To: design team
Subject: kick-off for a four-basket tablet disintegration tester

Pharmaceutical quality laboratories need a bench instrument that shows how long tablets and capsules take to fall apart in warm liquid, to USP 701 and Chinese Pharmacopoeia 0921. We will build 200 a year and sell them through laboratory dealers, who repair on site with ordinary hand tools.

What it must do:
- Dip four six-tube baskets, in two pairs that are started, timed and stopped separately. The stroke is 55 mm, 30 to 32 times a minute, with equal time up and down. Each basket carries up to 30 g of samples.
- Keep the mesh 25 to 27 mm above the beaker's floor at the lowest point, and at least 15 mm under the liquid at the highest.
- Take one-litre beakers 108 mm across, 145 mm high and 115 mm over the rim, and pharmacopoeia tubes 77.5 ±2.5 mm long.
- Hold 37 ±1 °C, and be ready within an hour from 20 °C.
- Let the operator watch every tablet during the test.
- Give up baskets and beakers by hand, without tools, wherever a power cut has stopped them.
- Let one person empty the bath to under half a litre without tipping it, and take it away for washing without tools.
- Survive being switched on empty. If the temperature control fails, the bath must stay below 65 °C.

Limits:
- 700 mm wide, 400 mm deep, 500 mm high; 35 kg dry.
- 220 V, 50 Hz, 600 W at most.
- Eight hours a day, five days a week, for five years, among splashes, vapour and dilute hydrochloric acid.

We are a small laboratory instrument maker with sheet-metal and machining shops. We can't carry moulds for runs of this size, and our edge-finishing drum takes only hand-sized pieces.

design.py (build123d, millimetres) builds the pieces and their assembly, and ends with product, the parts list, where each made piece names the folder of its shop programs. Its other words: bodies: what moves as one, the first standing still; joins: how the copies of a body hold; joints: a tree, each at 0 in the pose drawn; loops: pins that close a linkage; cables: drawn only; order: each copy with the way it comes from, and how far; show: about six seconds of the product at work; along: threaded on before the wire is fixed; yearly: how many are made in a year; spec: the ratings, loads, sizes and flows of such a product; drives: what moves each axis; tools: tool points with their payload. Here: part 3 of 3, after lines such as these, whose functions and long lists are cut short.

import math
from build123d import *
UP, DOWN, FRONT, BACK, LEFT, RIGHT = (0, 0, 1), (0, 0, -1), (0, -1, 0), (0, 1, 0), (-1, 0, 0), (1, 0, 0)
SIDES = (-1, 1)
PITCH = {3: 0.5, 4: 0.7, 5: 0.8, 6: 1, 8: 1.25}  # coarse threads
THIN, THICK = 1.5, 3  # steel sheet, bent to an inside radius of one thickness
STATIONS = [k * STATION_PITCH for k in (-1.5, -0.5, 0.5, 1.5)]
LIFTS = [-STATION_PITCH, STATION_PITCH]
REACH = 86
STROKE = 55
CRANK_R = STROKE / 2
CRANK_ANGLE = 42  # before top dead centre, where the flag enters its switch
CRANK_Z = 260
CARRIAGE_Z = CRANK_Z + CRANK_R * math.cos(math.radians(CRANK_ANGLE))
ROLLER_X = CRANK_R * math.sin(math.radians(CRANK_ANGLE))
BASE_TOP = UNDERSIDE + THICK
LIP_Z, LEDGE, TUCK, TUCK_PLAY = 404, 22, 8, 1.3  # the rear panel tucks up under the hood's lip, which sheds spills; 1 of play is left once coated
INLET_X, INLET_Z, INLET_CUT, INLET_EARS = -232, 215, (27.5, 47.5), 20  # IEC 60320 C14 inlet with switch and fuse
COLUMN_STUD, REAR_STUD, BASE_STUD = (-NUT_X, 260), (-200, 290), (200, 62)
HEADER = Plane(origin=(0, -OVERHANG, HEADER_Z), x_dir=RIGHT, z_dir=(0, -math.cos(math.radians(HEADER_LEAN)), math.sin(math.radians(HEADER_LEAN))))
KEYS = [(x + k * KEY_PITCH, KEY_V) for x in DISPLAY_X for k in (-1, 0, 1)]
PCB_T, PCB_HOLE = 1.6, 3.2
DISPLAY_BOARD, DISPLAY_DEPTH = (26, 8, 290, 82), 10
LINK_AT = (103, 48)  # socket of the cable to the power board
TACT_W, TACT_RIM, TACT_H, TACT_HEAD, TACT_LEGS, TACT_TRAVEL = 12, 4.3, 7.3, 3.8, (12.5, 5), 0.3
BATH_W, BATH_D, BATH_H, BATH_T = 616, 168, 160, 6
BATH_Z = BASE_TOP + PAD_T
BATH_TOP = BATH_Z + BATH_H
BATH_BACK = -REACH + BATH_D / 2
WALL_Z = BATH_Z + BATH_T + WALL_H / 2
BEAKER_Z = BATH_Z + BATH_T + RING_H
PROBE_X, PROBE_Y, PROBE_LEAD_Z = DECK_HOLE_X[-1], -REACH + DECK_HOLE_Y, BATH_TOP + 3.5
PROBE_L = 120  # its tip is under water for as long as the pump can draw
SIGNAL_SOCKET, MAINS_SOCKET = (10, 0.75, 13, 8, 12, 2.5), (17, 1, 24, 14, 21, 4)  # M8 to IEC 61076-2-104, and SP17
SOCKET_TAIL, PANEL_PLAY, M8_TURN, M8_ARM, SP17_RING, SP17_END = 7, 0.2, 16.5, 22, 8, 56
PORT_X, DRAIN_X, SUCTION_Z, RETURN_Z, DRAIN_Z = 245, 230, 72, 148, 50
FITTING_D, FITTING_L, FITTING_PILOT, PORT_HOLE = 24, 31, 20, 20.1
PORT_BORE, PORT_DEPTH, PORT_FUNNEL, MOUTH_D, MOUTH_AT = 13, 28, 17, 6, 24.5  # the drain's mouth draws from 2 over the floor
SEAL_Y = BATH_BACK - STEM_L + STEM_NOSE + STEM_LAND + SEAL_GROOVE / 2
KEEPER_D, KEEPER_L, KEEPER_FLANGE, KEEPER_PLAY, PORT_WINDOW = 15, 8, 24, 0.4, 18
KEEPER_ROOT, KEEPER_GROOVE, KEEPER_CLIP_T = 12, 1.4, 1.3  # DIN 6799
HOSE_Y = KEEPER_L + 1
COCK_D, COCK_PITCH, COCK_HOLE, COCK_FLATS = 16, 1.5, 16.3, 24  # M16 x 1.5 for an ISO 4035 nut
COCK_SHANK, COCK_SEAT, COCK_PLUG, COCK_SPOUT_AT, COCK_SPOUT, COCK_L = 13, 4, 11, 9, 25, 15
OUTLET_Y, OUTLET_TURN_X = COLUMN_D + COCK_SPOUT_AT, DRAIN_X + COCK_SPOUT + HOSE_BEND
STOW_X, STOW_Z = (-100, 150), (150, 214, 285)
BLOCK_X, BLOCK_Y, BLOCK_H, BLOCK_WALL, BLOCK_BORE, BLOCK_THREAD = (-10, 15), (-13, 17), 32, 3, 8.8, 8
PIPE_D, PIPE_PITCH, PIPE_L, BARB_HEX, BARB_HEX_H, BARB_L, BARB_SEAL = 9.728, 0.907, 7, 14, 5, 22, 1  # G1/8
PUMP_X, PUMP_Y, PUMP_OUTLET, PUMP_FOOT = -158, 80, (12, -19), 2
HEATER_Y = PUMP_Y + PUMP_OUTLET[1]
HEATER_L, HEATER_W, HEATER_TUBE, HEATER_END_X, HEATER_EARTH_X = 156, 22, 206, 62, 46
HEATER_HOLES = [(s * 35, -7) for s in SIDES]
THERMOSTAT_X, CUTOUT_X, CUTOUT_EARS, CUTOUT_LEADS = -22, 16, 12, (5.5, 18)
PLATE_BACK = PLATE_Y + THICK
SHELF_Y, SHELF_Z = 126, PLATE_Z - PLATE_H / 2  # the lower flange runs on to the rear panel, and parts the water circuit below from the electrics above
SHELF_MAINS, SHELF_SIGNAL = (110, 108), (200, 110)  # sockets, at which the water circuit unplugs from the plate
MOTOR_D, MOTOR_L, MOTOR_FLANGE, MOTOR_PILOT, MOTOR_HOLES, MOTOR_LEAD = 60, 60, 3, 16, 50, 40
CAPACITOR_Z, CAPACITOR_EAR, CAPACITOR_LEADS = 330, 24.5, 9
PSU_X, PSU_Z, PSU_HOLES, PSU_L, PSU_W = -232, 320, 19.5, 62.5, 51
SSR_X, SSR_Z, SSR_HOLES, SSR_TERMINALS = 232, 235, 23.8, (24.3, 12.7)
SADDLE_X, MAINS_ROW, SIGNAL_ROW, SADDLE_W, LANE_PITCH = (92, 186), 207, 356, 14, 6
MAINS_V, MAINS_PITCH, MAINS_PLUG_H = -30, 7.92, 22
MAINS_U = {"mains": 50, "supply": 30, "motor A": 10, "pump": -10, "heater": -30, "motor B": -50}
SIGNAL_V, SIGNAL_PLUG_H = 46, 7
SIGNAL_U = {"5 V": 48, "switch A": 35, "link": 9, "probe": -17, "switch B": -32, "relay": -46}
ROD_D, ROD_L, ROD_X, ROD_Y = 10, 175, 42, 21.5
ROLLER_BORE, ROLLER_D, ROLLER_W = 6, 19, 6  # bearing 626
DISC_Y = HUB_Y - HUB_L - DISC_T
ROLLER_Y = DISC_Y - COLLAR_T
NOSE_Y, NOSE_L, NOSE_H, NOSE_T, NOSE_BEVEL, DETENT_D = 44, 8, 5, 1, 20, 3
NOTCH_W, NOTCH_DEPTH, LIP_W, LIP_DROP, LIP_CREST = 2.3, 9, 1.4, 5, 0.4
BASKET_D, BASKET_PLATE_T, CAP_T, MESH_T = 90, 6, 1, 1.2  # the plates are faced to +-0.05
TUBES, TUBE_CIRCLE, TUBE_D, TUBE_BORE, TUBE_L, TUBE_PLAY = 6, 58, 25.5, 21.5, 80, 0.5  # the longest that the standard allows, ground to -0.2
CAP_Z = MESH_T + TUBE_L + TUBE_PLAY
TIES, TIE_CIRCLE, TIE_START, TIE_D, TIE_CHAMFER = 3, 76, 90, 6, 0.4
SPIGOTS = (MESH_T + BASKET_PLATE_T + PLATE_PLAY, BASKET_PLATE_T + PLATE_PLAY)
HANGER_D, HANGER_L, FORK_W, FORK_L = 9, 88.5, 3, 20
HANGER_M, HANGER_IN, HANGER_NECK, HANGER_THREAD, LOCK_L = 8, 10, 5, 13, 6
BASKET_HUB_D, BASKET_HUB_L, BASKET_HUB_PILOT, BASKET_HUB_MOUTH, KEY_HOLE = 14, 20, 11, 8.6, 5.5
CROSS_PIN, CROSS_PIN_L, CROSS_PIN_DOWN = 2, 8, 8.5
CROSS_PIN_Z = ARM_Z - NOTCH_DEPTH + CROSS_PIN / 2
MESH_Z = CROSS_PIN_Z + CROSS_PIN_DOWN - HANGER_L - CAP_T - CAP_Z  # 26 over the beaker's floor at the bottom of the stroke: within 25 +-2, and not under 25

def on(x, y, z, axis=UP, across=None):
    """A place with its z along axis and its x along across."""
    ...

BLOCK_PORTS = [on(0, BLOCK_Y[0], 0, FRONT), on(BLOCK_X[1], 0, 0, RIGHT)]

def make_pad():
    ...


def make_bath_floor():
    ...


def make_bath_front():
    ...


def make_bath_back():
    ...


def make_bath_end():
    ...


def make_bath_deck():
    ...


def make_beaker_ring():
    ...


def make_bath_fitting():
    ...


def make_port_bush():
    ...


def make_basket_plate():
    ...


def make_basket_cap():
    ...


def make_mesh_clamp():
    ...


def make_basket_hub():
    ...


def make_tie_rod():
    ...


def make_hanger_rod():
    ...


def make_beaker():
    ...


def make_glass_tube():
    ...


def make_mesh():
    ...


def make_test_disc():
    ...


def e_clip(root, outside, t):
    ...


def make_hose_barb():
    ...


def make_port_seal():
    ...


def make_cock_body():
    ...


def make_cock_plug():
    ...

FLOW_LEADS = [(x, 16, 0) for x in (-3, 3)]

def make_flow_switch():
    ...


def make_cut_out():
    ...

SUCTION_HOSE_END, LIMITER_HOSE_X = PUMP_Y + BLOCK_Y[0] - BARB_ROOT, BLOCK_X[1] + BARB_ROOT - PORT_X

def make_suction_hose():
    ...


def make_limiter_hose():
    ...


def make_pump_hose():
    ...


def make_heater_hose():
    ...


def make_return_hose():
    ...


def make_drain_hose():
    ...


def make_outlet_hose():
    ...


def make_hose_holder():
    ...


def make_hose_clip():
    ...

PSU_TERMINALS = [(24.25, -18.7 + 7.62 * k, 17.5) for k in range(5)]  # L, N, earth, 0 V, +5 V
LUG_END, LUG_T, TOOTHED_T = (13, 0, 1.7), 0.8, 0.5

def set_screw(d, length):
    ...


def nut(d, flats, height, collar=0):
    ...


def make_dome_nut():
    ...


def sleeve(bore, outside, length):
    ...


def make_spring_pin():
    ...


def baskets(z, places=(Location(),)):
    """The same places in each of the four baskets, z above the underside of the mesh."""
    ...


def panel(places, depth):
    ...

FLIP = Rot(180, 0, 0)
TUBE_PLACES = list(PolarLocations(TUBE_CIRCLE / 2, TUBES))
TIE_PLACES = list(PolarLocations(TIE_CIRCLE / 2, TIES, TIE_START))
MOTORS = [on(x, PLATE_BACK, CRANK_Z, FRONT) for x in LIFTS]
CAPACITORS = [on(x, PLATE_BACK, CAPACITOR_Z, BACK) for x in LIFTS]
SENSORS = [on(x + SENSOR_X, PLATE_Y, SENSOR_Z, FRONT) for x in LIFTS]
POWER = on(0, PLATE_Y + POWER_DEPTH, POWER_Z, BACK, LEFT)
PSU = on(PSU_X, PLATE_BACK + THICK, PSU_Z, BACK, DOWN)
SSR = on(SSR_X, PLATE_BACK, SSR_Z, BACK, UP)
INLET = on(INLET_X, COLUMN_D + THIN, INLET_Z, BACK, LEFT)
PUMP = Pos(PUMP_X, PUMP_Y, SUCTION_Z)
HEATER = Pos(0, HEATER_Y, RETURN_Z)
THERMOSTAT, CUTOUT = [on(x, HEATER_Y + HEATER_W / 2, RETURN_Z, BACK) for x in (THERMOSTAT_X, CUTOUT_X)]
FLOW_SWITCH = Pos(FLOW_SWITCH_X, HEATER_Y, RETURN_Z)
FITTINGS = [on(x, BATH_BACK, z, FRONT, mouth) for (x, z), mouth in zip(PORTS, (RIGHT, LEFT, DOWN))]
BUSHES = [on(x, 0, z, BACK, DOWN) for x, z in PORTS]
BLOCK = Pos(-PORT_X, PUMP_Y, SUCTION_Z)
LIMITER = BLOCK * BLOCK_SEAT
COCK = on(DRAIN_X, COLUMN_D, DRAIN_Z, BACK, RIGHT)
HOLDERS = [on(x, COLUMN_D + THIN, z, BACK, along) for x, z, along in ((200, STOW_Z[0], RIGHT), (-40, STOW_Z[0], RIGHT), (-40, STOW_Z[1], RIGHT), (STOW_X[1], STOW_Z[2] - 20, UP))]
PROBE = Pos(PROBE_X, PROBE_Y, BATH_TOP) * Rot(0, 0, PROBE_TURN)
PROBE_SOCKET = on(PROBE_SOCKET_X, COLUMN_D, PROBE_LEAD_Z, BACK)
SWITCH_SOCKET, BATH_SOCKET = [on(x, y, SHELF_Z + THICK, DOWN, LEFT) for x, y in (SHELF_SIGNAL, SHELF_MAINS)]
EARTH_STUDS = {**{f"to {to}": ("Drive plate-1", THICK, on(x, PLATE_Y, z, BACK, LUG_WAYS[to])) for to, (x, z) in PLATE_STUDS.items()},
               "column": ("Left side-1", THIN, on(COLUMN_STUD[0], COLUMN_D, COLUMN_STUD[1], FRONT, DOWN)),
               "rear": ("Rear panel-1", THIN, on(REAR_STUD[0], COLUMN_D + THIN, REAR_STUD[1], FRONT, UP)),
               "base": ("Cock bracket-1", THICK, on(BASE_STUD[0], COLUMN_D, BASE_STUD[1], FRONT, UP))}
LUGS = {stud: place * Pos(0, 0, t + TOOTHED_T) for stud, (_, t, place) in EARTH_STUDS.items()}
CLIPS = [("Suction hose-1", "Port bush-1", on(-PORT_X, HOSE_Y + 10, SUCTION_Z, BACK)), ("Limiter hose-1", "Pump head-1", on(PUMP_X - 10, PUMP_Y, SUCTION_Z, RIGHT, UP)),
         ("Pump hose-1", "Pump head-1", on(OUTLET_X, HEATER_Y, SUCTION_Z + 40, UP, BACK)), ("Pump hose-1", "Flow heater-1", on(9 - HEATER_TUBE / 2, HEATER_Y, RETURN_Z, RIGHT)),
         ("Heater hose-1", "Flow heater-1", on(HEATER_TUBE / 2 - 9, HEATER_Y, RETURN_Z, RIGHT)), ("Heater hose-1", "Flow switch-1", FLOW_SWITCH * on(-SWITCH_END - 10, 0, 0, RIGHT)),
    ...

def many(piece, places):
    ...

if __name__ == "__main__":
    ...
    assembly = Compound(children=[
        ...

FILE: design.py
        *many(sleeve(10, 14, BARB_SEAL), [BLOCK * port for port in BLOCK_PORTS]),  # Barb seal
        *many(make_hose_barb(), [BLOCK * port * Pos(0, 0, BARB_SEAL) for port in BLOCK_PORTS]),  # Hose barb
        LIMITER * make_cut_out(),  # Bath limiter-1
        FLOW_SWITCH * make_flow_switch(),  # Flow switch-1
        COCK * make_cock_body(),  # Drain cock-1
        COCK * make_cock_plug(),  # Cock plug-1
        COCK * Pos(0, 0, -THICK) * FLIP * nut(COCK_D, COCK_FLATS, 8),  # Cock nut-1
        on(-PORT_X, HOSE_Y, SUCTION_Z, BACK) * make_suction_hose(),  # Suction hose-1
        on(LIMITER_HOSE_X, PUMP_Y, SUCTION_Z, RIGHT) * make_limiter_hose(),  # Limiter hose-1
        Location() * make_pump_hose(),  # Pump hose-1
        on(HEATER_L / 2 + 6, HEATER_Y, RETURN_Z, RIGHT) * make_heater_hose(),  # Heater hose-1
        Location() * make_return_hose(),  # Return hose-1
        on(DRAIN_X, HOSE_Y, DRAIN_Z, BACK) * make_drain_hose(),  # Drain hose-1
        Location() * make_outlet_hose(),  # Outlet hose-1
        *many(make_hose_holder(), HOLDERS),  # Hose holder
        *many(make_hose_clip(), [place for _, _, place in CLIPS]),  # Hose clip
        Pos(0, -REACH, BASE_TOP) * make_pad(),  # Pad-1
        Pos(0, -REACH, BATH_Z) * make_bath_floor(),  # Bath floor-1
        on(0, BATH_BACK - BATH_D + BATH_T, WALL_Z, FRONT) * make_bath_front(),  # Bath front-1
        on(0, BATH_BACK, WALL_Z, FRONT) * make_bath_back(),  # Bath back-1

        *many(make_bath_end(), [on(s * (BATH_W / 2 - BATH_T), -REACH, WALL_Z, (s, 0, 0), (0, s, 0)) for s in SIDES]),  # Bath end
        Pos(0, -REACH, BATH_TOP - BATH_T) * make_bath_deck(),  # Bath deck-1
        *many(make_beaker_ring(), [Pos(x, -REACH, BATH_Z + BATH_T) for x in STATIONS]),  # Beaker ring
        *many(make_bath_fitting(), FITTINGS),  # Bath fitting
        *many(make_port_bush(), BUSHES),  # Port bush
        *many(make_port_seal(), [place * Pos(0, 0, SEAL_Y) for place in BUSHES]),  # Port seal
        *many(e_clip(KEEPER_ROOT, 23, KEEPER_CLIP_T), [place * Pos(0, 0, THIN + KEEPER_PLAY + 0.05) for place in BUSHES]),  # Port clip
        *many(make_beaker(), [Pos(x, -REACH, BEAKER_Z) for x in STATIONS]),  # Beaker
        *many(make_mesh_clamp(), baskets(-CAP_T)),  # Mesh clamp
        *many(make_mesh(), baskets(0)),  # Mesh
        *many(make_basket_plate(), baskets(0, (Pos(0, 0, MESH_T), Pos(0, 0, CAP_Z - SPIGOTS[1])))),  # Basket plate
        *many(make_glass_tube(), baskets(MESH_T, TUBE_PLACES)),  # Glass tube
        *many(make_tie_rod(), baskets(CAP_Z / 2, TIE_PLACES)),  # Tie rod
        *many(make_basket_cap(), baskets(CAP_Z)),  # Basket cap
        *many(make_basket_hub(), baskets(CAP_Z + CAP_T)),  # Basket hub
        *many(make_dome_nut(), baskets(CAP_Z + CAP_T, TIE_PLACES)),  # Dome nut
        *many(nut(3, 5.5, 2.4, 1.6), baskets(-CAP_T, [place * FLIP for place in TIE_PLACES])),  # Tie nut
        *many(make_hanger_rod(), [Pos(x, -REACH, MESH_Z + CAP_Z + CAP_T) for x in STATIONS]),  # Hanger rod
        *many(make_spring_pin(), [on(x - CROSS_PIN_L / 2, -REACH, CROSS_PIN_Z, RIGHT) for x in STATIONS]),  # Cross pin
        *many(set_screw(HANGER_M, LOCK_L), baskets(CAP_Z + CAP_T - HANGER_IN - LOCK_L, [FLIP])),  # Hanger lock screw
        *many(make_test_disc(), baskets(MESH_T, TUBE_PLACES)),  # Test disc
    ])


# ---------------------------------------------------------------- Product


def made(folder, material, finish, **more):
    return {"folder": folder, "material": material, "finish": finish, **more}


def bought(name, material, finish, grams, **more):
    return {"bought": name, "material": material, "finish": finish, "grams": grams, **more}


def thread(male, d, start, end, pitch=None):
    return {"male": male, "d": d, "pitch": pitch or PITCH[d], "from": list(start), "to": list(end)}


def n(piece, *numbers):
    """Copies of a piece, by their numbers."""
    return [f"{piece}-{k}" for k in numbers]


def each(piece, count, unit=1):
    """The count copies of a piece that belong to the first, second ... unit."""
    return n(piece, *range((unit - 1) * count + 1, unit * count + 1))


def put(copies, way=None, travel=20, **more):
    return {"put": copies, **({"from": list(way), "travel": travel} if way else {}), **more}


def group(name, steps, way=None, travel=20, **more):
    return [{"group": name, "steps": steps}, put(["@" + name], way, travel, **more)]


def xyz(place, *point):
    return (place * Pos(*point)).position


def wire(d, finish, *corners):
    """A fixed lead along straight runs, with round bends at the corners."""
    corners = [Vector(*c) for c in corners]
    runs = [b - a for a, b in zip(corners, corners[1:])]
    through = [(corners[0], runs[0])]
    for corner, before, after in zip(corners[1:], runs, runs[1:]):
        back = min(3.5 * d * math.tan(math.radians(before.get_angle(after)) / 2), before.length - 0.5, after.length - 0.5)
        through += [(corner - before.normalized() * back, before), (corner + after.normalized() * back, after)]
    through.append((corners[-1], runs[-1]))
    return {"d": d, "finish": finish, "through": [["frame", [round(v, 2) for v in p], [round(v, 3) for v in way.normalized()]] for p, way in through]}


def jumper(d, finish, start, end, y, *between):
    """A lead that leaves its terminal along y, runs level with the rear panel through (x, z) points, and drops onto the other terminal."""
    return wire(d, finish, start, (start.X, y, start.Z), *[(x, y, z) for x, z in between], (end.X, y, end.Z), end)


def saddled(start, y_in, side, row, lane, y_out=None):
    """Corners from a terminal in the middle, out through both saddles of a row on one side; lanes 0 and 1 lie under 2 and 3."""
    y, z, step = PLATE_BACK + 7.5 + 4.5 * (lane // 2), row + LANE_PITCH * (lane % 2 - 0.5), 4 * (lane // 2)
    inner, outer = side * (SADDLE_X[0] - 20 + step), side * (SADDLE_X[1] + 16 - step)
    corners = [start, (start.X, y_in, start.Z), (start.X, y_in, z), (inner, y_in, z), (inner, y, z), (outer, y, z), *([(outer, y_out, z)] if y_out else [])]
    return [Vector(*corner) for corner in corners]


def onto(end, y, z=None):
    """The last corners of a lead that comes level with the rear panel, at height z if it then runs up or down, and drops onto its terminal."""
    return [*([(end.X, y, z)] if z else []), (end.X, y, end.Z), end]


def from_lug(stud):
    return [xyz(LUGS[stud] * Pos(*LUG_END), out, 0, 0) for out in (0, 12)]


def contact(x, y, z):
    """Corners of a lead that comes over the shelf's mains socket at height z, and drops onto a contact off its middle."""
    return [Vector(SHELF_MAINS[0] + x, SHELF_MAINS[1] + y, height) for height in (z, SHELF_Z + THICK + SOCKET_TAIL)]


def gland(x, y, z):
    """Corners of a lead that hangs from that socket's plug down to height z."""
    return [Vector(SHELF_MAINS[0] + x, SHELF_MAINS[1] + y, height) for height in (SHELF_Z + THICK - SP17_END, z)]


def mains(plug, side=0):
    """A pin of a mains plug on the power board: -1 live, 1 neutral, 0 both."""
    return xyz(POWER, MAINS_U[plug] + side * MAINS_PITCH / 2, MAINS_V, PCB_T + MAINS_PLUG_H)


def signal(plug, side=0):
    return xyz(POWER, SIGNAL_U[plug] + side * 1.25, SIGNAL_V, PCB_T + SIGNAL_PLUG_H)


LIVE, NEUTRAL, EARTH, RED, BLACK, GREY = "brown plastic", "blue plastic", "#9ab52a plastic", "red plastic", "black plastic", "grey plastic"
PAINT, DARK, STAINLESS, ZINC = "#d9d6ce paint", "#3c3d42 paint", "stainless steel", "zinc steel"
GEAR_MOTOR = "synchronous gear motor 60KTYZ, 220 V 50 Hz 14 W, spur gearbox 48:1, 31 rpm, 1 N m, shaft 7 x 16"
PUMP_UNIT = "magnetic drive water pump 220 V 10 W, 5 l/min, 8 mm hose tails"
INLET_UNIT = "IEC C14 mains inlet with two-pole switch and 3.15 A fuse, 250 V 10 A"
SSR_UNIT = "solid state relay SSR-10DA, 10 A 380 V AC, control 3 to 32 V DC"
TACT_UNIT = "tactile switch 12 x 12 x 7.3 with square head, 1.3 N"
BUFFER_UNIT = "rubber buffer mount 10 x 10 with two M4 studs"
FOOT_UNIT = "rubber case foot 38 x 20 with steel washer, M6, 36 kg"
PLUNGER_UNIT = "press-in ball plunger with collar, GN 614, 6 x 7, stainless, stroke 1.6, 6 to 13 N"
COCK_UNIT = "quarter-turn angle drain cock, acetal, bulkhead M16 x 1.5, 8 mm hose tails"
HOSE = "silicone hose 8 x 12, cut to length"
STANDARD = {
    "ISO7045 M3x5": ["Supply screw", "Skirt screw"], "ISO7045 M3x6": ["Display screw", "Switch screw", "Board screw", "Cut-out screw"], "ISO7045 M3x8": ["Flag screw", "Shield screw"],
    "ISO7045 M6x12": ["Foot screw"], "ISO7380 M4x6": ["Rear screw"], "ISO7380 M4x8": ["Column screw", "Capacitor screw", "Relay screw"], "ISO7380 M4x10": ["Heater screw", "Block screw"],
    "ISO4762 M4x16": ["Yoke screw"], "ISO4762 M5x10": ["Plate screw"], "ISO4762 M5x12": ["Bar screw"], "ISO10642 M3x10": ["Inlet screw"], "ISO4026 M4x8": ["Crank set screw", "Rod set screw"],
    "ISO10511 M3": ["Inlet nut"], "ISO10511 M4": ["Earth nut", "Motor nut", "Buffer nut", "Pump nut", "Stand nut", "Supply nut"], "ISO7040 M5": ["Pin nut"],
    "ISO7089 M5": ["Pin washer"], "ISO2338 5x12": ["Plate dowel", "Bar dowel"], "ISO2338 4x12": ["Yoke dowel"],
    "CLINCH M4": ["Floor nut", "Rear nut", "Ear nut"], "CLINCH M5": ["Plate nut"], "STANDOFF M3x10": ["Display standoff"], "STANDOFF M3x12": ["Power standoff"],
    "STUD M4x12": ["Earth stud", "Motor stud", "Stand stud", "Supply stud"]}
WETTED = {"ISO4762 M4x25": ["Socket screw"], "ISO2338 4x24": ["Socket dowel"], "DIN1587 M3": ["Dome nut"], "ISO10511 M3": ["Tie nut"], "ISO4026 M8x6": ["Hanger lock screw"],
          "ISO4035 M16x1.5": ["Cock nut"], "DIN6799 12": ["Port clip"]}

PIECES = {
    "Base": made("base", "steel DC01", DARK),
    "Foot boss": made("foot_boss", "mild steel S235", DARK),
    "Cock bracket": made("cock_bracket", "steel DC01", DARK),
    "Slotted wall": made("slotted_wall", "steel DC01", PAINT),
    "Hood": made("hood", "steel DC01", PAINT),
    "Left side": made("left_side", "steel DC01", PAINT),
    "Right side": made("right_side", "steel DC01", PAINT),
    "Plate bracket": made("plate_bracket", "steel DC01", PAINT),
    "Rear panel": made("rear_panel", "steel DC01", PAINT),
    "Overlay": made("overlay", "PC", "#1f62b4 plastic"),
    "Display window": made("display_window", "acrylic", "clear"),
    "Lamp window": made("lamp_window", "acrylic", "clear"),
    "Display board": made("display_board", "FR4", "green plastic"),
    "Power board": made("power_board", "FR4", "green plastic"),
    "Drive plate": made("drive_plate", "steel DC01", "blackened steel"),
    "Supply plate": made("supply_plate", "steel DC01", ZINC),
    "Heater stand": made("heater_stand", "steel DC01", ZINC),
    "Limiter stand": made("limiter_stand", "steel DC01", ZINC),
    "Limiter block": made("limiter_block", "brass C360", "brass", threads=[thread(False, PIPE_D, port.position, xyz(port, 0, 0, -BLOCK_THREAD), PIPE_PITCH) for port in BLOCK_PORTS]),
    "Crank disc": made("crank_disc", "free-cutting steel 11SMnPb30", ZINC),
    "Crank pin": made("crank_pin", "stainless steel 303", STAINLESS),
    "Rod bar": made("rod_bar", "aluminium 6061-T6", "black anodised aluminium"),
    "Carriage": made("carriage", "aluminium 6061-T6", "black anodised aluminium"),
    "Yoke": made("yoke", "acetal (POM)", "white plastic"),
    "Flag": made("flag", "steel DC01", ZINC),
    "Splash shield": made("splash_shield", "ABS", BLACK),
    "Left socket": made("left_socket", "acetal (POM)", BLACK),
    "Right socket": made("right_socket", "acetal (POM)", BLACK),
    "Lift arm": made("lift_arm", "stainless spring steel 301", STAINLESS),  # springs back from a side knock until its basket meets the beaker
    "Pad": made("pad", "rubber EPDM", "#2f6b47 rubber"),
    **{name: made(name.lower().replace(" ", "_"), "acrylic", "clear") for name in ("Bath floor", "Bath front", "Bath back", "Bath end", "Bath deck", "Bath fitting", "Beaker ring", "Basket plate")},
    "Port bush": made("port_bush", "acetal (POM)", "#d9d6ce plastic"),
    "Basket cap": made("basket_cap", "stainless steel 316", "polished stainless steel"),
    "Mesh clamp": made("mesh_clamp", "stainless steel 316", "polished stainless steel"),
    "Basket hub": made("basket_hub", "stainless steel 316", "polished stainless steel", threads=[thread(False, HANGER_M, (0, 0, 0), (0, 0, -BASKET_HUB_L))]),
    "Tie rod": made("tie_rod", "stainless steel 316", STAINLESS),
    "Hanger rod": made("hanger_rod", "stainless steel 316", "polished stainless steel", threads=[thread(True, HANGER_M, (0, 0, -HANGER_IN), (0, 0, HANGER_THREAD - HANGER_IN))]),
    **{name: {"bought": size} for size, names in STANDARD.items() for name in names},
    **{name: {"bought": size, "material": "stainless steel 316", "finish": STAINLESS} for size, names in WETTED.items() for name in names},
    "Beaker": bought("beaker 1000 ml, low form, 108 x 145, borosilicate", "glass", "clear", 225),
    "Glass tube": bought("borosilicate tube 25.5 x 21.5 x 80", "glass", "clear", 26.3),
    "Cross pin": bought("slotted spring pin ISO 8752 2 x 8, stainless", "stainless spring steel 301", STAINLESS, 0.12, flexible=True),
    "Mesh": bought("woven wire cloth disc 90, opening 2.0, wire 0.6", "stainless steel 316", STAINLESS, 11),
    "Test disc": bought("pharmacopoeia disintegration disc 20.7 x 9.5", "acrylic", "clear", 3.3),
    "Gear motor": bought(GEAR_MOTOR, "steel", ZINC, 520),
    "Motor shaft": bought(GEAR_MOTOR, "steel", "steel", 18),
    "Run capacitor": bought("motor run capacitor CBB61 1 uF 450 V, 37 x 23 x 13, with ear", "abs filled with film and resin", BLACK, 16),
    # Vapour comes through the slots, so the guides and the cranks' rollers are stainless
    "Guide rod": bought("hardened ground stainless shaft 10 h6 x 175", "hardened stainless steel", STAINLESS, 106),
    "Ball bush": bought("linear ball bush LM10LUU, stainless, 10 x 19 x 55", "hardened stainless steel", STAINLESS, 62),
    "Bush circlip": bought("shaft circlip DIN 471 19 x 1.2, stainless, groove 18 x 1.3", "stainless spring steel 301", STAINLESS, 1.2, flexible=True),
    **{f"Roller {ring} ring": {"bought": "BEARING 626", "material": "hardened stainless steel", "finish": STAINLESS} for ring in ("inner", "outer")},
    "Roller clip": {"bought": "DIN6799 5", "material": "stainless spring steel 301", "finish": STAINLESS},
    "Plunger body": bought(PLUNGER_UNIT, "stainless steel 303", STAINLESS, 0.6),
    "Plunger ball": bought(PLUNGER_UNIT, "hardened stainless steel", STAINLESS, 0.5),
    "Optical switch": bought("slotted optical switch 5 V, gap 3.4, with lead and plug", "pbt", BLACK, 3),
    "Pump head": bought(PUMP_UNIT, "PP", BLACK, 90),
    "Pump motor": bought(PUMP_UNIT, "steel", "grey paint", 560),
    "Flow heater": bought("flow-through water heater 220 V 500 W, stainless tube in cast aluminium, with thermal fuse and sealed leads", "stainless steel 304", "aluminium", 240,
                          threads=[thread(False, 4, (x, -HEATER_W / 2, z), (x, 9 - HEATER_W / 2, z)) for x, z in HEATER_HOLES]
                          + [thread(False, 3, (x + s * CUTOUT_EARS, HEATER_W / 2, 0), (x + s * CUTOUT_EARS, HEATER_W / 2 - 6.5, 0)) for x in (THERMOSTAT_X, CUTOUT_X) for s in SIDES]),
    "Thermal cut-out": bought("bimetal thermal cut-out, hand reset, 120 C, opens when hot, 250 V 10 A, potted with leads", "phenolic", BLACK, 8),
    "Bath limiter": bought("bimetal thermal cut-out, hand reset, 55 C +-3, opens when hot, 250 V 10 A, potted with leads", "phenolic", BLACK, 8),
    "Thermostat": bought("bimetal disc thermostat, resets itself, 90 C, opens when hot, 250 V 10 A, potted with leads", "phenolic", BLACK, 7),
    "Flow switch": bought("in-line water flow switch, reed contact 24 V 0.5 A, closes over 1 l/min, 8 mm hose tails", "PP", BLACK, 16),
    "Hose barb": bought("hose barb fitting G1/8, hose 8 mm, straight, brass", "brass", "brass", 13.2, threads=[thread(True, PIPE_D, (0, 0, -PIPE_PITCH), (0, 0, -PIPE_L), PIPE_PITCH)]),
    "Barb seal": bought("flat sealing ring DIN 7603 10 x 14 x 1, copper", "copper", "copper", 0.7),
    "Port seal": {"bought": "ORING 10x2", "material": "rubber EPDM", "finish": "black rubber"},
    "Drain cock": bought(COCK_UNIT, "acetal (POM)", "white plastic", 9, threads=[thread(True, COCK_D, (0, 0, -1), (0, 0, -COCK_SHANK), COCK_PITCH)]),
    "Cock plug": bought(COCK_UNIT, "acetal (POM)", "blue plastic", 2),
    "Temperature probe": bought("temperature probe DS18B20 5 V, stainless sheath 6 x 120, elbow head", "stainless steel 316", STAINLESS, 17),
    **{name: bought(HOSE, "silicone", "#e8e8e4 rubber", grams) for name, grams in (("Suction hose", 4), ("Limiter hose", 5), ("Pump hose", 7), ("Heater hose", 3), ("Return hose", 8),
                                                                                  ("Drain hose", 8), ("Outlet hose", 62))},
    "Hose holder": bought("self-adhesive nylon clip for 12 mm hose, base 20 x 20", "pa6", "white plastic", 1.1, flexible=True),
    "Hose clip": bought("spring band hose clip 12 x 7", "spring steel", ZINC, 2, flexible=True),
    **{f"Buffer {end} plate": bought(BUFFER_UNIT, "steel", ZINC, 1.5, threads=[thread(True, 4, (0, 0, 0), (0, 0, -10))]) for end in ("lower", "upper")},
    "Buffer rubber": bought(BUFFER_UNIT, "rubber, 55 shore a", "black rubber", 0.7, flexible=True),
    "Foot": bought(FOOT_UNIT, "rubber", "black rubber", 20),
    "Foot washer": bought(FOOT_UNIT, "steel", ZINC, 1),
    "Mains inlet": bought(INLET_UNIT, "pa6", BLACK, 28),
    "Mains rocker": bought(INLET_UNIT, "pc", RED, 1.5),
    "Power supply": bought("enclosed power supply RS-15-5, 220 V to 5 V 3 A, 15 W", "aluminium", "aluminium", 130,
                           threads=[thread(False, 3, (s * PSU_HOLES, 0, 0), (s * PSU_HOLES, 0, 2.5)) for s in SIDES]),
    "Heater relay base": bought(SSR_UNIT, "aluminium", "aluminium", 20),
    "Heater relay": bought(SSR_UNIT, "white plastic, potted", "white plastic", 83),
    "LCD": bought("segment LCD glass 45 x 24, 4 digits, 12 pins", "glass", "#7d8474 plastic", 7.3),
    "Key switch": bought(TACT_UNIT, "pa6", BLACK, 0.85),
    "Key button": bought(TACT_UNIT, "pom", GREY, 0.12),
    "Key cap": bought("round key cap 10 for a square switch head", "ABS", GREY, 0.45),
    "Indicator LED": bought("LED 3 mm, green, 2 V 10 mA, long leads", "epoxy", "#27402f plastic", 0.1),
    "Earth washer": bought("toothed lock washer DIN 6797 A, M4, 4.3 x 8 x 0.5", "spring steel", ZINC, 0.12),
    "Earth lug": bought("crimp ring terminal M4, bare, 0.5-2.5 mm2", "copper, tinned", "tin", 0.6),
    "Wire saddle": bought("self-adhesive nylon wire saddle, base 20 x 20, opening 14", "pa6", "white plastic", 1.5),
    "Mains socket": bought("sealed circular connector SP17, panel socket, 7 female contacts, keyed, 400 V 5 A", "pa6", BLACK, 9,
                           threads=[thread(True, MAINS_SOCKET[0], (0, 0, 0), (0, 0, MAINS_SOCKET[3]), MAINS_SOCKET[1])]),
    "Mains socket nut": bought("panel nut M17 x 1, 21 across flats, nylon", "pa6", BLACK, 0.7, threads=[thread(False, MAINS_SOCKET[0], (0, 0, 0), (0, 0, MAINS_SOCKET[5]), MAINS_SOCKET[1])]),
    "Mains plug": bought("sealed circular connector SP17, cable plug with gland, 7 pins, keyed, 400 V 5 A", "pa6", BLACK, 20,
                         threads=[thread(False, MAINS_SOCKET[0], (0, 0, SP17_RING), (0, 0, MAINS_SOCKET[3]), MAINS_SOCKET[1])]),
    "Signal socket": bought("sensor panel socket M8 to IEC 61076-2-104, 3 contacts, rear mounted, 60 V 3 A", "brass, nickel plated", "nickel", 5,
                            threads=[thread(True, SIGNAL_SOCKET[0], (0, 0, 0), (0, 0, SIGNAL_SOCKET[3]), SIGNAL_SOCKET[1]), thread(False, 8, (0, 0, 1), (0, 0, SIGNAL_SOCKET[3]), 1)]),
    "Signal socket nut": bought("panel nut M10 x 0.75, 12 across flats", "brass, nickel plated", "nickel", 1,
                                threads=[thread(False, SIGNAL_SOCKET[0], (0, 0, 0), (0, 0, SIGNAL_SOCKET[5]), SIGNAL_SOCKET[1])]),
    "Signal plug": bought("sensor plug M8 to IEC 61076-2-104, 3 pins, angled, moulded onto its lead, 60 V 3 A", "TPU and brass", BLACK, 5, threads=[thread(True, 8, (0, 0, 1.5), (0, 0, SIGNAL_SOCKET[3]), 1)]),
}

BASKET = {"Mesh clamp": 1, "Mesh": 1, "Basket plate": 2, "Glass tube": TUBES, "Tie rod": TIES, "Basket cap": 1, "Dome nut": TIES, "Tie nut": TIES,
          "Hanger rod": 1, "Cross pin": 1, "Basket hub": 1, "Hanger lock screw": 1, "Test disc": TUBES}
CARRIAGE = {"Carriage": 1, "Ball bush": 2, "Bush circlip": 4, "Yoke": 1, "Yoke dowel": 2, "Yoke screw": 4, "Flag": 1, "Flag screw": 2,
            "Left socket": 1, "Right socket": 1, "Socket dowel": 4, "Socket screw": 4, "Plunger body": 2, "Plunger ball": 2, "Lift arm": 2,
            **{piece: 2 * count for piece, count in BASKET.items()}}
CRANK = ("Motor shaft", "Crank disc", "Crank set screw", "Crank pin", "Pin washer", "Pin nut", "Roller inner ring", "Roller clip")
PAIRS = list(zip((1, 2), "AB", LIFTS))
PANEL_OUT, PANEL_IN = tuple(HEADER.z_dir), tuple(-HEADER.z_dir)
KEY_NUMBERS = range(1, len(KEYS) + 1)

# Each lift parks on a dead centre, where the weight has no lever on the unbraked motor: at the top, 0.23 s after its flag enters the switch, where baskets,
# arms and beakers all come out; or, on a key, half a turn later, where the mesh's height is gauged.
BODIES, JOINTS = {"frame": ["Base-1"]}, []
for k, side, x in PAIRS:
    BODIES[f"crank {side}"] = [f"{piece}-{k}" for piece in CRANK]
    BODIES[f"roller {side}"] = n("Roller outer ring", k)
    BODIES[f"carriage {side}"] = [copy for piece, count in CARRIAGE.items() for copy in each(piece, count, k)]
    JOINTS += [{"name": f"crank {side}", "type": "hinge", "on": "frame", "moves": f"crank {side}", "at": [x, DISC_Y, CRANK_Z], "axis": FRONT},
               {"name": f"roller {side}", "type": "hinge", "on": f"crank {side}", "moves": f"roller {side}", "at": [x + ROLLER_X, ROLLER_Y - ROLLER_W / 2, CARRIAGE_Z], "axis": FRONT},
               {"name": f"lift {side}", "type": "slide", "on": "frame", "moves": f"carriage {side}", "at": [x - ROD_X, ROD_Y, CARRIAGE_Z], "axis": UP,
                "range": [CRANK_Z - CRANK_R - CARRIAGE_Z, CRANK_Z + CRANK_R - CARRIAGE_Z]}]
for k, place in zip(KEY_NUMBERS, panel(KEYS, DISPLAY_DEPTH - TACT_RIM)):
    BODIES[f"key {k}"] = [f"Key button-{k}", f"Key cap-{k}"]
    JOINTS.append({"name": f"key {k}", "type": "slide", "on": "frame", "moves": f"key {k}", "at": place.position, "axis": PANEL_IN, "range": [0, TACT_TRAVEL]})
BODIES["rocker"] = ["Mains rocker-1"]
JOINTS.append({"name": "mains switch", "type": "hinge", "on": "frame", "moves": "rocker", "at": xyz(INLET, 0, 14, 2), "axis": UP, "range": [0, 18], "holds_by": ["Mains rocker-1", "Mains inlet-1"]})
BODIES["cock plug"] = ["Cock plug-1"]
JOINTS.append({"name": "drain cock", "type": "hinge", "on": "frame", "moves": "cock plug", "at": xyz(COCK, 0, 0, COCK_SPOUT_AT), "axis": BACK, "range": [0, 90], "holds_by": ["Cock plug-1", "Drain cock-1"]})

BATH_WALLS = ["Bath front-1", "Bath back-1", *each("Bath end", 2)]
SIDE_PANELS = ["Left side-1", "Right side-1"]
# The set screws of cranks and rods, and the screws in the carriages, are put in with medium thread locker
JOINS = [
    # Wall and sides are TIG stitched on a jig that takes their nuts and dowels, the hood's ends are welded tight, and all is ground smooth; the brackets are spot welded, the bosses stitched
    *[[side, other, "weld"] for side, bracket in zip(SIDE_PANELS, each("Plate bracket", 2)) for other in ("Slotted wall-1", "Hood-1", bracket)], ["Hood-1", "Slotted wall-1", "weld"],
    *[[a, "Base-1", "weld"] for a in each("Foot boss", 4) + ["Cock bracket-1"]],
    *[[f"Basket hub-{k}", f"Basket cap-{k}", "weld"] for k in range(1, 5)],  # TIG round the pilot; then the hub is tapped, and polished flush
    *[[a, b, "press"] for a, b in zip(each("Floor nut", 7), ["Slotted wall-1"] * 3 + ["Left side-1"] * 2 + ["Right side-1"] * 2)],
    *[[a, b, "press"] for a, b in zip(each("Rear nut", 6), ["Left side-1"] * 3 + ["Right side-1"] * 3)],
    *[[f"Earth stud-{k}", sheet, "press"] for k, (sheet, _, _) in enumerate(EARTH_STUDS.values(), 1)],
    *[[a, "Hood-1", "press"] for a in each("Display standoff", 6)], *[[a, "Base-1", "press"] for a in each("Stand stud", 4)],
    *[[a, "Drive plate-1", "press"] for a in each("Power standoff", 4) + each("Motor stud", 8) + each("Ear nut", 4) + each("Supply stud", 2)],
    *[[a, f"Plate bracket-{k}", "press"] for k in (1, 2) for a in each("Plate nut", 2, k)], *[[a, "Drive plate-1", "glue"] for a in each("Wire saddle", 8)],
    *[[a, b, "press"] for first, second, count in (("Plate dowel", "Plate bracket", 2), ("Bar dowel", "Rod bar", 4), ("Crank pin", "Crank disc", 2), ("Roller inner ring", "Crank pin", 2),
                                                   ("Cross pin", "Hanger rod", 4), ("Key cap", "Key button", 9)) for a, b in zip(each(first, count), each(second, count))],
    *[[a, f"Carriage-{k}", "press"] for k in (1, 2) for a in each("Yoke dowel", 2, k) + each("Socket dowel", 4, k)],
    *[[a, f"Ball bush-{k}", "snap"] for k in range(1, 5) for a in each("Bush circlip", 2, k)], *[[f"Roller clip-{k}", f"Crank pin-{k}", "snap"] for k in (1, 2)],
    *[[a, b, "press"] for k in (1, 2) for a, b in zip(each("Plunger body", 2, k), (f"Left socket-{k}", f"Right socket-{k}"))],
    *[[f"Port clip-{k}", f"Port bush-{k}", "snap"] for k in (1, 2, 3)],
    *[join for a in each("Hose holder", 4) for join in ([a, "Rear panel-1", "glue"], ["Outlet hose-1", a, "clamp"])],
    ["Overlay-1", "Hood-1", "glue"], *[[a, "Overlay-1", "glue"] for a in each("Display window", 3) + each("Lamp window", 2)],
    *[[a, "Display board-1", "solder"] for a in each("LCD", 3) + each("Key switch", 9) + each("Indicator LED", 2)],
    # The bath's routed edges are bonded with two-part acrylic cement
    *[[a, "Bath floor-1", "glue"] for a in BATH_WALLS], *[["Bath deck-1", a, "rests"] for a in BATH_WALLS], *[[a, b, "glue"] for a in BATH_WALLS[:2] for b in BATH_WALLS[2:]],
    *[[a, "Bath floor-1", "glue"] for a in each("Beaker ring", 4)], *[[a, "Bath back-1", "glue"] for a in each("Bath fitting", 3)],
    ["Pad-1", "Base-1", "rests"], ["Bath floor-1", "Pad-1", "rests"], ["Temperature probe-1", "Bath deck-1", "rests"],
    *[[f"Beaker-{k}", f"Beaker ring-{k}", "rests"] for k in range(1, 5)],
    *[[f"Cross pin-{k}", f"Lift arm-{k}", "rests"] for k in range(1, 5)], *[[f"Lift arm-{k}", f"Plunger ball-{k}", "snap"] for k in range(1, 5)],
    *[[a, f"Mesh-{k}", "rests"] for k in range(1, 5) for a in each("Glass tube", TUBES, k) + each("Test disc", TUBES, k)],
    *[[hose_name, other, "clamp"] for k, (hose_name, tail, _) in enumerate(CLIPS, 1) for other in (f"Hose clip-{k}", tail)],
]


def earth_steps(sheet, *pieces):
    """The named pieces of the earth points on one sheet: the studs are pressed in from its far side."""
    numbers, places = zip(*[(k, place) for k, (at, _, place) in enumerate(EARTH_STUDS.values(), 1) if at == sheet])
    way = Plane(places[0]).z_dir
    return [put(n(piece, *numbers), -way if piece == "Earth stud" else way) for piece in pieces]


def earth_stud(sheet):
    return earth_steps(sheet, "Earth stud")[0]


def earth_leads(sheet):
    return earth_steps(sheet, "Earth washer", "Earth lug", "Earth nut")


def hose_steps(hose_name, *way):
    """way: the side and the travel of a short hose that is pushed straight on."""
    return [put([hose_name], *way) if way else put([hose_name], in_place="threaded"), put([f"Hose clip-{k}" for k, (on_hose, _, _) in enumerate(CLIPS, 1) if on_hose == hose_name], along=hose_name)]


def socket_steps(k, hand, station, way):
    socket = [put(n(f"{hand} socket", k)), put(n("Plunger body", station) + n("Plunger ball", station), -Vector(way))]
    return [put(each("Socket dowel", 2, station), way), *group(f"socket {station}", socket, way), put(each("Socket screw", 2, station), way, 30)]


def side_steps(k, name, floor_nuts, rear_nuts, inward):
    aside = Vector(inward) * 30
    return [put([name]), put(n("Floor nut", *floor_nuts), path=[[0, 0, 5], aside]), put(n("Rear nut", *rear_nuts), path=[[0, -5, 0], aside]), *([earth_stud(name)] if k == 1 else []),
            *group(f"bracket {k}", [put(n("Plate bracket", k)), put(each("Plate nut", 2, k), FRONT, 40), put(n("Plate dowel", k), BACK)], inward, 60)]


def lift_steps(k, side):
    set_screw_way = (-math.sin(math.radians(CRANK_ANGLE)), 0, -math.cos(math.radians(CRANK_ANGLE)))
    return [
        put(n("Gear motor", k) + n("Motor shaft", k), BACK, 30), put(each("Motor nut", 4, k), BACK, 70),
        put(n("Run capacitor", k), BACK), put(n("Capacitor screw", k), BACK),
        *group(f"crank {side}", [
            put(n("Crank disc", k)), put(n("Crank pin", k), FRONT), put(n("Pin washer", k), BACK), put(n("Pin nut", k), BACK),
            put(n("Roller inner ring", k) + n("Roller outer ring", k), FRONT), put(n("Roller clip", k), set_screw_way)], FRONT),
        put(n("Crank set screw", k), set_screw_way, 40), put(n("Optical switch", k), FRONT), put(each("Switch screw", 2, k), FRONT),
        *group(f"guide {side}", [
            put(n("Carriage", k)), put(each("Ball bush", 2, k), UP, 60),
            put(each("Bush circlip", 4, k)[::2], DOWN, 10), put(each("Bush circlip", 4, k)[1::2], UP, 10),
            put(each("Yoke dowel", 2, k), BACK), put(n("Yoke", k), BACK), put(each("Yoke screw", 4, k), BACK, 25),
            put(n("Flag", k), BACK), put(each("Flag screw", 2, k), BACK, 30),
            *socket_steps(k, "Left", 2 * k - 1, LEFT), *socket_steps(k, "Right", 2 * k, RIGHT),
            put(each("Guide rod", 2, k), UP, 190),
            *[step for j, way in ((2 * k - 1, DOWN), (2 * k, UP)) for step in group(f"bar {j}", [put(n("Rod bar", j)), put(n("Bar dowel", j), BACK)], way)],
            put(each("Rod set screw", 4, k), FRONT)], FRONT, 40),
        put(each("Bar screw", 4, k), BACK), put(n("Splash shield", k), FRONT), put(each("Shield screw", 4, k), FRONT)]


def basket_steps(k):
    lower, upper = each("Basket plate", 2, k)
    unhook = HANGER_D / 2 + NOTCH_W / 2 + LIP_W + 0.05
    return group(f"basket {k}", [
        put([lower]), put(each("Tie rod", TIES, k), UP), put(n("Mesh", k), DOWN), put(n("Mesh clamp", k), DOWN), put(each("Tie nut", TIES, k), DOWN),
        put(each("Glass tube", TUBES, k), UP, 80), put([upper], UP),
        *group(f"cap {k}", [put(n("Basket cap", k)), put(n("Basket hub", k), DOWN), *group(f"hanger {k}", [put(n("Hanger rod", k)), put(n("Cross pin", k), RIGHT)], UP),
                            put(n("Hanger lock screw", k), DOWN)], UP, 25),
        put(each("Dome nut", TIES, k), UP), put(each("Test disc", TUBES, k), UP, 85)], path=[[0, 0, 5], [0, -unhook, 0], [0, 0, 64.8], [5, 0, 0], [0, 0, 5.5], [0, -150, 0]])


# The long hoses are bent by hand and pushed onto their tails; their way in is left out
ORDER = [
    put(["Base-1"]), put(each("Foot boss", 4), DOWN), put(each("Stand stud", 4), DOWN), *group("cock bracket", [put(["Cock bracket-1"]), earth_stud("Cock bracket-1")], UP),
    *[put([f"Foot-{k}", f"Foot washer-{k}"], DOWN) for k in range(1, 5)], put(each("Foot screw", 4), DOWN, 30), *earth_leads("Cock bracket-1"),
    put(["Drain cock-1", "Cock plug-1"], BACK, 40), put(["Cock nut-1"], FRONT, 35),
    *[put([f"Buffer {part}-{k}" for part in ("lower plate", "rubber", "upper plate")], UP) for k in range(1, 5)], put(each("Buffer nut", 4), DOWN),
    put(["Pump head-1", "Pump motor-1"], UP), put(each("Pump nut", 4), UP, 70),
    *group("heater", [put(["Heater stand-1"]), put(["Flow heater-1"], BACK), put(each("Heater screw", 2), FRONT), put(["Thermal cut-out-1", "Thermostat-1"], BACK), put(each("Cut-out screw", 4), BACK)], UP),
    put(each("Stand nut", 2), path=[[0, 0, 10], [0, 70, 0]]), *hose_steps("Pump hose-1"),
    *hose_steps("Limiter hose-1", LEFT, 25),
    *group("limiter", [put(["Limiter block-1"]), *[put([f"{piece}-{k}"], way) for k, way in ((1, FRONT), (2, RIGHT)) for piece in ("Barb seal", "Hose barb")],
                       put(["Bath limiter-1"], BACK), put(each("Cut-out screw", 2, 3), BACK)], LEFT, 25),
    put(["Limiter stand-1"], path=[[0, 0, 10], [-50, 0, 0]]), put(each("Block screw", 2), LEFT), put(each("Stand nut", 2, 2), UP, 70),
    put(["Heater hose-1"], RIGHT, 25), put(["Hose clip-5"], along="Heater hose-1"), put(["Flow switch-1"], RIGHT, 25), put(["Hose clip-6"], along="Heater hose-1"),
    *group("column", [
        put(["Slotted wall-1"]), put(each("Floor nut", 3), UP),
        *group("left side", side_steps(1, "Left side-1", (4, 5), (1, 2, 3), RIGHT), LEFT, 60), *group("right side", side_steps(2, "Right side-1", (6, 7), (4, 5, 6), LEFT), RIGHT, 60),
        *group("hood", [put(["Hood-1"]), put(each("Display standoff", 6), PANEL_OUT)], UP, 110),
        *[put(step["put"], path=[[0, -15, 0], [40, 0, 0], [0, 40, 0]]) for step in earth_leads("Left side-1")]], UP, 150),
    put(each("Column screw", 7), DOWN), *hose_steps("Suction hose-1", FRONT, 65),
    *[step for k in (1, 2, 3) for step in (*group(f"bush {k}", [put(n("Port bush", k)), put(n("Port seal", k), FRONT, 10)], FRONT, 35), put(n("Port clip", k), UP))],
    *group("display", [put(["Display board-1"]), *[put([f"Key switch-{k}", f"Key button-{k}"], PANEL_OUT) for k in KEY_NUMBERS], put(each("LCD", 3), PANEL_OUT),
                       put(each("Indicator LED", 2), PANEL_OUT), put(each("Key cap", 9), PANEL_OUT)], path=[Vector(PANEL_IN) * 15, [-60, 0, 0], [0, 60, 0], [0, 0, -20], [0, 100, 0]]),
    put(each("Display screw", 6), PANEL_IN, 30),
    *group("overlay", [put(["Overlay-1"]), put(each("Display window", 3) + each("Lamp window", 2), PANEL_IN)], PANEL_OUT),
    *hose_steps("Return hose-1"), *hose_steps("Drain hose-1"),
    *group("drive", [
        put(["Drive plate-1"]), put(each("Power standoff", 4) + each("Motor stud", 8) + each("Ear nut", 4) + each("Supply stud", 2), FRONT), earth_stud("Drive plate-1"), *earth_leads("Drive plate-1"),
        put(["Mains socket-1", "Signal socket-1"], UP), put(["Mains socket nut-1", "Signal socket nut-1"], DOWN), put(each("Wire saddle", 8), BACK),
        *group("supply", [put(["Supply plate-1"]), put(["Power supply-1"], BACK), put(each("Supply screw", 2), FRONT)], BACK), put(each("Supply nut", 2), BACK, 40),
        put(["Heater relay base-1", "Heater relay-1"], BACK), put(each("Relay screw", 2), BACK, 30),
        *[step for k, side, _ in PAIRS for step in lift_steps(k, side)], put(["Power board-1"], BACK), put(each("Board screw", 4), BACK)], BACK, 135),
    put(each("Plate screw", 4), BACK), put(["Mains plug-1", "Signal plug-1"], path=[[0, 0, -15], [0, 40, 0]]),
    *group("rear", [put(["Rear panel-1"]), earth_stud("Rear panel-1"), put(["Mains inlet-1", "Mains rocker-1"], BACK, 40), put(each("Inlet screw", 2), BACK), put(each("Inlet nut", 2), FRONT),
                    *earth_leads("Rear panel-1"), put(["Signal socket-2"], FRONT), put(["Signal socket nut-2"], BACK), put(each("Hose holder", 4), BACK)], path=[[0, 0, -TUCK - 0.5], [0, 45, 0]]),
    put(each("Rear screw", 6) + each("Skirt screw", 2), BACK), *hose_steps("Outlet hose-1"), put(["Pad-1"], path=[[0, 0, 2], [0, -180, 0]]),
    *group("bath", [put(["Bath floor-1"]), put(each("Beaker ring", 4), UP), *group("back wall", [put(["Bath back-1"]), put(each("Bath fitting", 3), FRONT)], UP),
                    put(each("Bath end", 2), UP), put(["Bath front-1"], UP)], FRONT, 60),
    put(["Bath deck-1"], path=[[0, 0, 5], [0, -180, 0]]), put(["Temperature probe-1"], UP, PROBE_L + 2), put(["Signal plug-2"], BACK),
    put(each("Beaker", 4), path=[[0, 0, 125], [0, -1.5, 0], [0, 0, 10], [0, -150, 0]]),
    put(each("Lift arm", 4), FRONT, NOSE_Y + 5),
    *[step for k in range(1, 5) for step in basket_steps(k)],
]

# Mains rail, 220 V 2.5 A: inlet, 3.15 A fuse and two-pole switch (which stops every drive), then 0.8 mm2 leads to plug X1 of the power board.
#   Seen from outside with its earth pin up, the inlet has live on the left (IEC 60320). The switch's upper row of tabs is the live pole, its lower row the neutral.
#   X2 feeds the 5 V supply (0.02 A). Relays K1 and K3 feed motors A and B (0.07 A each, with their run capacitors) by X3 and X6.
#   Relay K2 feeds the pump (0.05 A) by X4, and the heater (2.3 A) by X5, through the solid state relay, the bath's limiter, the cut-out and the thermostat.
#   Pump and heater, with their earths, unplug at a 7-pole socket in the shelf (400 V 5 A). Under the shelf every live part is potted or sealed.
#   The limiter feels the water that leaves the bath, and needs neither probe nor controller. With the probe out or the relay shorted the bath gains 0.6 K a minute,
#   and the limiter opens at 52 to 58 C, over the highest setting of 50; it stays open until it is reset by hand.
#   At 2.4 l/min the heater's block runs 35 K over the bath: 85 C at the highest setting. If the flow is throttled, the 90 C thermostat guards the block and resets itself;
#   the 120 C cut-out opens only if that has failed too, which is a matter for service.
# Logic rail, 5 V 0.2 A of 3 A: supply to J1; J3 feeds the display board by the 14-core link; J2 and J5 read the optical switches,
#   J4 (JST PH, which takes none of the XH plugs beside it) reads the probe through the M8 socket in the rear panel,
#   and J6 switches the solid state relay through the flow switch (7 mA) and the M8 socket in the shelf, with plus on its terminal 3 and minus on 4,
#   so that an empty bath, an air lock or a stopped pump leaves the heater off. There are no brakes, encoders or fans.
#   The power board senses those 7 mA across 47 ohms, and K2 stops the pump after 10 s of calling for heat without them.
# Earth: inlet to a stud of its own on the drive plate, by the longest lead on the rear panel; from six more studs there, one lead each to supply, pump, heater, column, base and rear panel.
#   Each lug lies on a toothed washer, on the drive plate's zinc or on a spot that is masked from the powder.
supply = [xyz(PSU, *p) for p in PSU_TERMINALS]
relay = {(s, t): xyz(SSR, s * SSR_TERMINALS[0], t * SSR_TERMINALS[1], 17.5) for s in SIDES for t in SIDES}
heater = [xyz(HEATER, x, HEATER_W / 2 + 14, 0) for x in (-HEATER_END_X, HEATER_EARTH_X, HEATER_END_X)]
cut_out, thermostat, limiter = [[xyz(place, 0, s * CUTOUT_LEADS[0], CUTOUT_LEADS[1]) for s in SIDES] for place in (CUTOUT, THERMOSTAT, LIMITER)]
flow = [xyz(FLOW_SWITCH, *p) for p in FLOW_LEADS]
switch_plug, switch_socket = [xyz(SWITCH_SOCKET, M8_ARM, s, M8_TURN) for s in (1, -1)], [xyz(SWITCH_SOCKET, 2 * s, 0, -SOCKET_TAIL) for s in (1, -1)]
probe_plug, probe_socket, probe_head = xyz(PROBE_SOCKET, M8_ARM, 0, M8_TURN), xyz(PROBE_SOCKET, 0, 0, -SOCKET_TAIL), PROBE * Pos(0, 0, PROBE_LEAD_Z - BATH_TOP)
link, pump_box = xyz(HEADER.location, *LINK_AT, -DISPLAY_DEPTH - PCB_T - SIGNAL_PLUG_H), xyz(PUMP, 70, 0, 36)


def tab(x, y):
    return xyz(INLET, x, y, -32)


CABLES = [
    jumper(2, LIVE, tab(-7, -15.5), tab(-4, 17.5), 90, *[(INLET_X + 22, INLET_Z + up) for up in (-15.5, 17.5)]), jumper(2, NEUTRAL, tab(7, -15.5), tab(4, 10.5), 88),
    *[wire(2, colour, *(run := saddled(mains("mains", s), 106, -1, MAINS_ROW, lane, y)), (run[-1].X, y, z), *onto(tab(*pole), y, z))  # with slack to open the rear panel
      for colour, pole, s, lane, y, z in ((LIVE, (4, 17.5), -1, 0, 89, 272), (NEUTRAL, (-4, 10.5), 1, 1, 86, 268))],
    wire(2, EARTH, *from_lug("to inlet"), (-275, 105, 222), (-275, 105, 320), (-258, 105, 320), (-258, 105, 215), (-258, 80, 197), *onto(tab(0, -11.5), 80)),
    wire(2, EARTH, *from_lug("to supply"), (-247, 100, 277), *onto(supply[2], 100, 277)),
    wire(2, EARTH, *from_lug("to column"), (-247, 100, 182), (COLUMN_STUD[0], 100, 182), *from_lug("column")[::-1]),
    wire(2, EARTH, *from_lug("to rear"), (-208, 108, 258), (-190, 108, 200), (-174, 108, 200), (-174, 112, 335), (REAR_STUD[0], 116, 335), *from_lug("rear")[::-1]),
    wire(2, EARTH, *from_lug("to base"), (285, 112, 188), (285, 112, 110), (BASE_STUD[0], 112, 110), *from_lug("base")[::-1]),
    wire(2, EARTH, *(run := from_lug("to pump")), (run[-1].X, SHELF_MAINS[1] - 4, 188), *contact(-3, -4, 188)),
    wire(2, EARTH, *gland(-3, -4, 102), (-20, 100, 102), (-20, 100, 120), (pump_box.X + 8, pump_box.Y - 6, 120), pump_box + (8, -6, 0)),
    wire(2, EARTH, *(run := from_lug("to heater")), (run[-1].X + 13, 85, 188), *contact(3, -4, 188)),
    wire(2, EARTH, *gland(3, -4, 80), (heater[1].X, 94, 80), *onto(heater[1], 94)),
    *[wire(2, colour, *(run := saddled(mains("supply", s), y, -1, MAINS_ROW, lane, 96)), *onto(supply[k], 96, run[-1].Z))
      for colour, s, k, lane, y in ((LIVE, -1, 0, 3, 114), (NEUTRAL, 1, 1, 2, 110))],
    *[wire(1.5, colour, *(run := saddled(signal("5 V", s), 96, -1, SIGNAL_ROW, lane, 104)), *onto(supply[k], 104, run[-1].Z)) for colour, s, k, lane in ((RED, -1, 4, 1), (BLACK, 1, 3, 0))],
    *[wire(4, GREY, (start := mains(f"motor {side}")), (start.X, 120, start.Z), (start.X, 120, 275), (x * 0.7, 120, 312), (x, PLATE_BACK + MOTOR_LEAD, 312), xyz(place, 0, MOTOR_D / 2 + 4, -MOTOR_LEAD))
      for (_, side, x), place in zip(PAIRS, MOTORS)],
    *[wire(1.6, BLACK, (lead := xyz(cap, s * CAPACITOR_LEADS, 14.5, 6.5)), lead + (0, 0, -12), (lead.X, 90, lead.Z - 12), (lead.X - 4 * s, 102, lead.Z - 12), xyz(motor, 5 * s, MOTOR_D / 2 + 4, 2 - MOTOR_LEAD))
      for cap, motor in zip(CAPACITORS, MOTORS) for s in SIDES],
    wire(5, GREY, (start := mains("pump")), (start.X, 118, start.Z), (start.X, 118, 198), *contact(0, 0, 198)),
    wire(5, GREY, *gland(0, 0, 94), (-30, 112, 94), (-30, 112, 130), (pump_box.X, pump_box.Y, 130), pump_box),
    wire(2, LIVE, *saddled(mains("heater", -1), 106, 1, MAINS_ROW, 1, 96), *onto(relay[-1, -1], 96)),
    wire(2, LIVE, *(run := contact(5, 0, MAINS_ROW - LANE_PITCH / 2))[::-1], *[(x, y, run[0].Z) for x, y in ((150, run[0].Y), (150, 71.5), (202, 71.5), (202, 102))], *onto(relay[-1, 1], 102)),
    wire(2, LIVE, *gland(5, 0, 86), (80, 122, 86), *onto(limiter[1], 122, 86)),
    wire(2, LIVE, *onto(limiter[0], 122, cut_out[0].Z)[::-1], *onto(cut_out[0], 122)),
    jumper(2, LIVE, cut_out[1], thermostat[1], 100), jumper(2, LIVE, thermostat[0], heater[0], 100),
    wire(2, NEUTRAL, (start := mains("heater", 1)), (start.X, 113, start.Z), (start.X, 113, 220), *contact(0, 5, 220)),
    wire(2, NEUTRAL, *gland(0, 5, 106), (heater[2].X, 110, 106), *onto(heater[2], 110)),
    wire(1.5, RED, *saddled(signal("relay", -1), 102, 1, SIGNAL_ROW, 2, switch_socket[0].Y), switch_socket[0]),
    wire(1.5, RED, switch_socket[1], (switch_socket[1].X, switch_socket[1].Y, relay[1, 1].Z), *onto(relay[1, 1], switch_socket[1].Y)),
    *[wire(1.5, RED, start, (start.X, end.Y - 16, start.Z), (start.X + 10, end.Y, end.Z), end) for start, end in zip(flow, switch_plug)],
    wire(1.5, BLACK, *(run := saddled(signal("relay", 1), 102, 1, SIGNAL_ROW, 3, 100)), *onto(relay[1, -1], 100, run[-1].Z)),
    jumper(2.5, BLACK, xyz(SENSORS[0], 0, 0, -THICK - 3), signal("switch A"), 92),
    wire(2.5, BLACK, *saddled(signal("switch B"), 92, 1, SIGNAL_ROW, 0, 90), *onto(xyz(SENSORS[1], 0, 0, -THICK - 3), 90, 330)),
    wire(3, GREY, *(run := saddled(signal("probe"), 96, 1, SIGNAL_ROW, 1))[:-1], (258, run[-1].Y, run[-1].Z), (258, 93, run[-1].Z),  # with slack to open the rear panel
         (258, 93, 240), (282, 93, 240), (282, 93, 310), (282, 115, 310), (282, 115, 235), (probe_socket.X, 100, 215), *onto(probe_socket, 100)),
    wire(3, GREY, xyz(probe_head, 10, 0, 0), (corner := xyz(probe_head, 30, 0, 0)),  # the loop lets the probe lift out, and drips fall off
         *[(corner.X, y, z) for y, z in ((35, corner.Z), (35, 70), (105, 70), (105, corner.Z), (probe_plug.Y, corner.Z))], probe_plug),
    wire(5, GREY, link, link + Vector(PANEL_IN) * 25, (link.X, 45, 383), (link.X, 112, 383), ((end := signal("link")).X, 112, 360), (end.X, 112, end.Z), end),
]

MOUTHS = [xyz(place, FITTING_D / 2 - 2, 0, MOUTH_AT) for place in FITTINGS]

product = {
    "name": "Four-basket tablet disintegration tester",
    "yearly": 200,
    "pieces": PIECES,
    "bodies": BODIES,
    "joins": JOINS,
    "joints": JOINTS,
    "loops": [{"between": [f"carriage {side}", f"roller {side}"], "type": "slot", "at": [x + ROLLER_X, ROLLER_Y - ROLLER_W / 2, CARRIAGE_Z], "axis": FRONT, "along": RIGHT} for _, side, x in PAIRS],
    "drives": [{"joint": f"crank {side}", "by": [f"Gear motor-{k}", f"Motor shaft-{k}"], "rated": 1.0, "peak": 1.2, "speed": 186, "brake": False} for k, side, _ in PAIRS],
    "tools": [{"on": f"Mesh-{k}", "at": [x, -REACH, MESH_Z], "payload_kg": 0.03} for k, x in enumerate(STATIONS, 1)],
    "cables": CABLES,
    "order": ORDER,
    "show": [{"move": {"key 2": TACT_TRAVEL}, "seconds": 0.2}, {"move": {"key 2": 0}, "seconds": 0.2}, {"move": {"crank A": 180}, "seconds": 0.97, "steady": True},
             {"move": {"crank A": 900, "crank B": 720}, "seconds": 3.87, "steady": True}, {"move": {"crank A": 1080}, "seconds": 0.97, "steady": True}],
    "spec": {
        "size": [BATH_W, 320, 426],
        "grams": 27000,
        "volts": 220, "watts": 600,
        "hot": {"Flow heater-1": 85},
        "work": [{"drive": f"crank {side}", "by": "motor", "out": f"lift {side}", "travel": STROKE, "newtons": 2, "rated": 1000} for _, side, _ in PAIRS],
        "flows": [{"of": "water", "bar": 0.2, "in": MOUTHS[0], "out": MOUTHS[1], "bore": 5},
                  {"of": "water", "bar": 0.02, "in": MOUTHS[2], "out": [STOW_X[1], OUTLET_Y, STOW_Z[2] - 2], "open": {"drain cock": 90}, "shut": {"drain cock": 0}, "bore": 5}],
    },
}
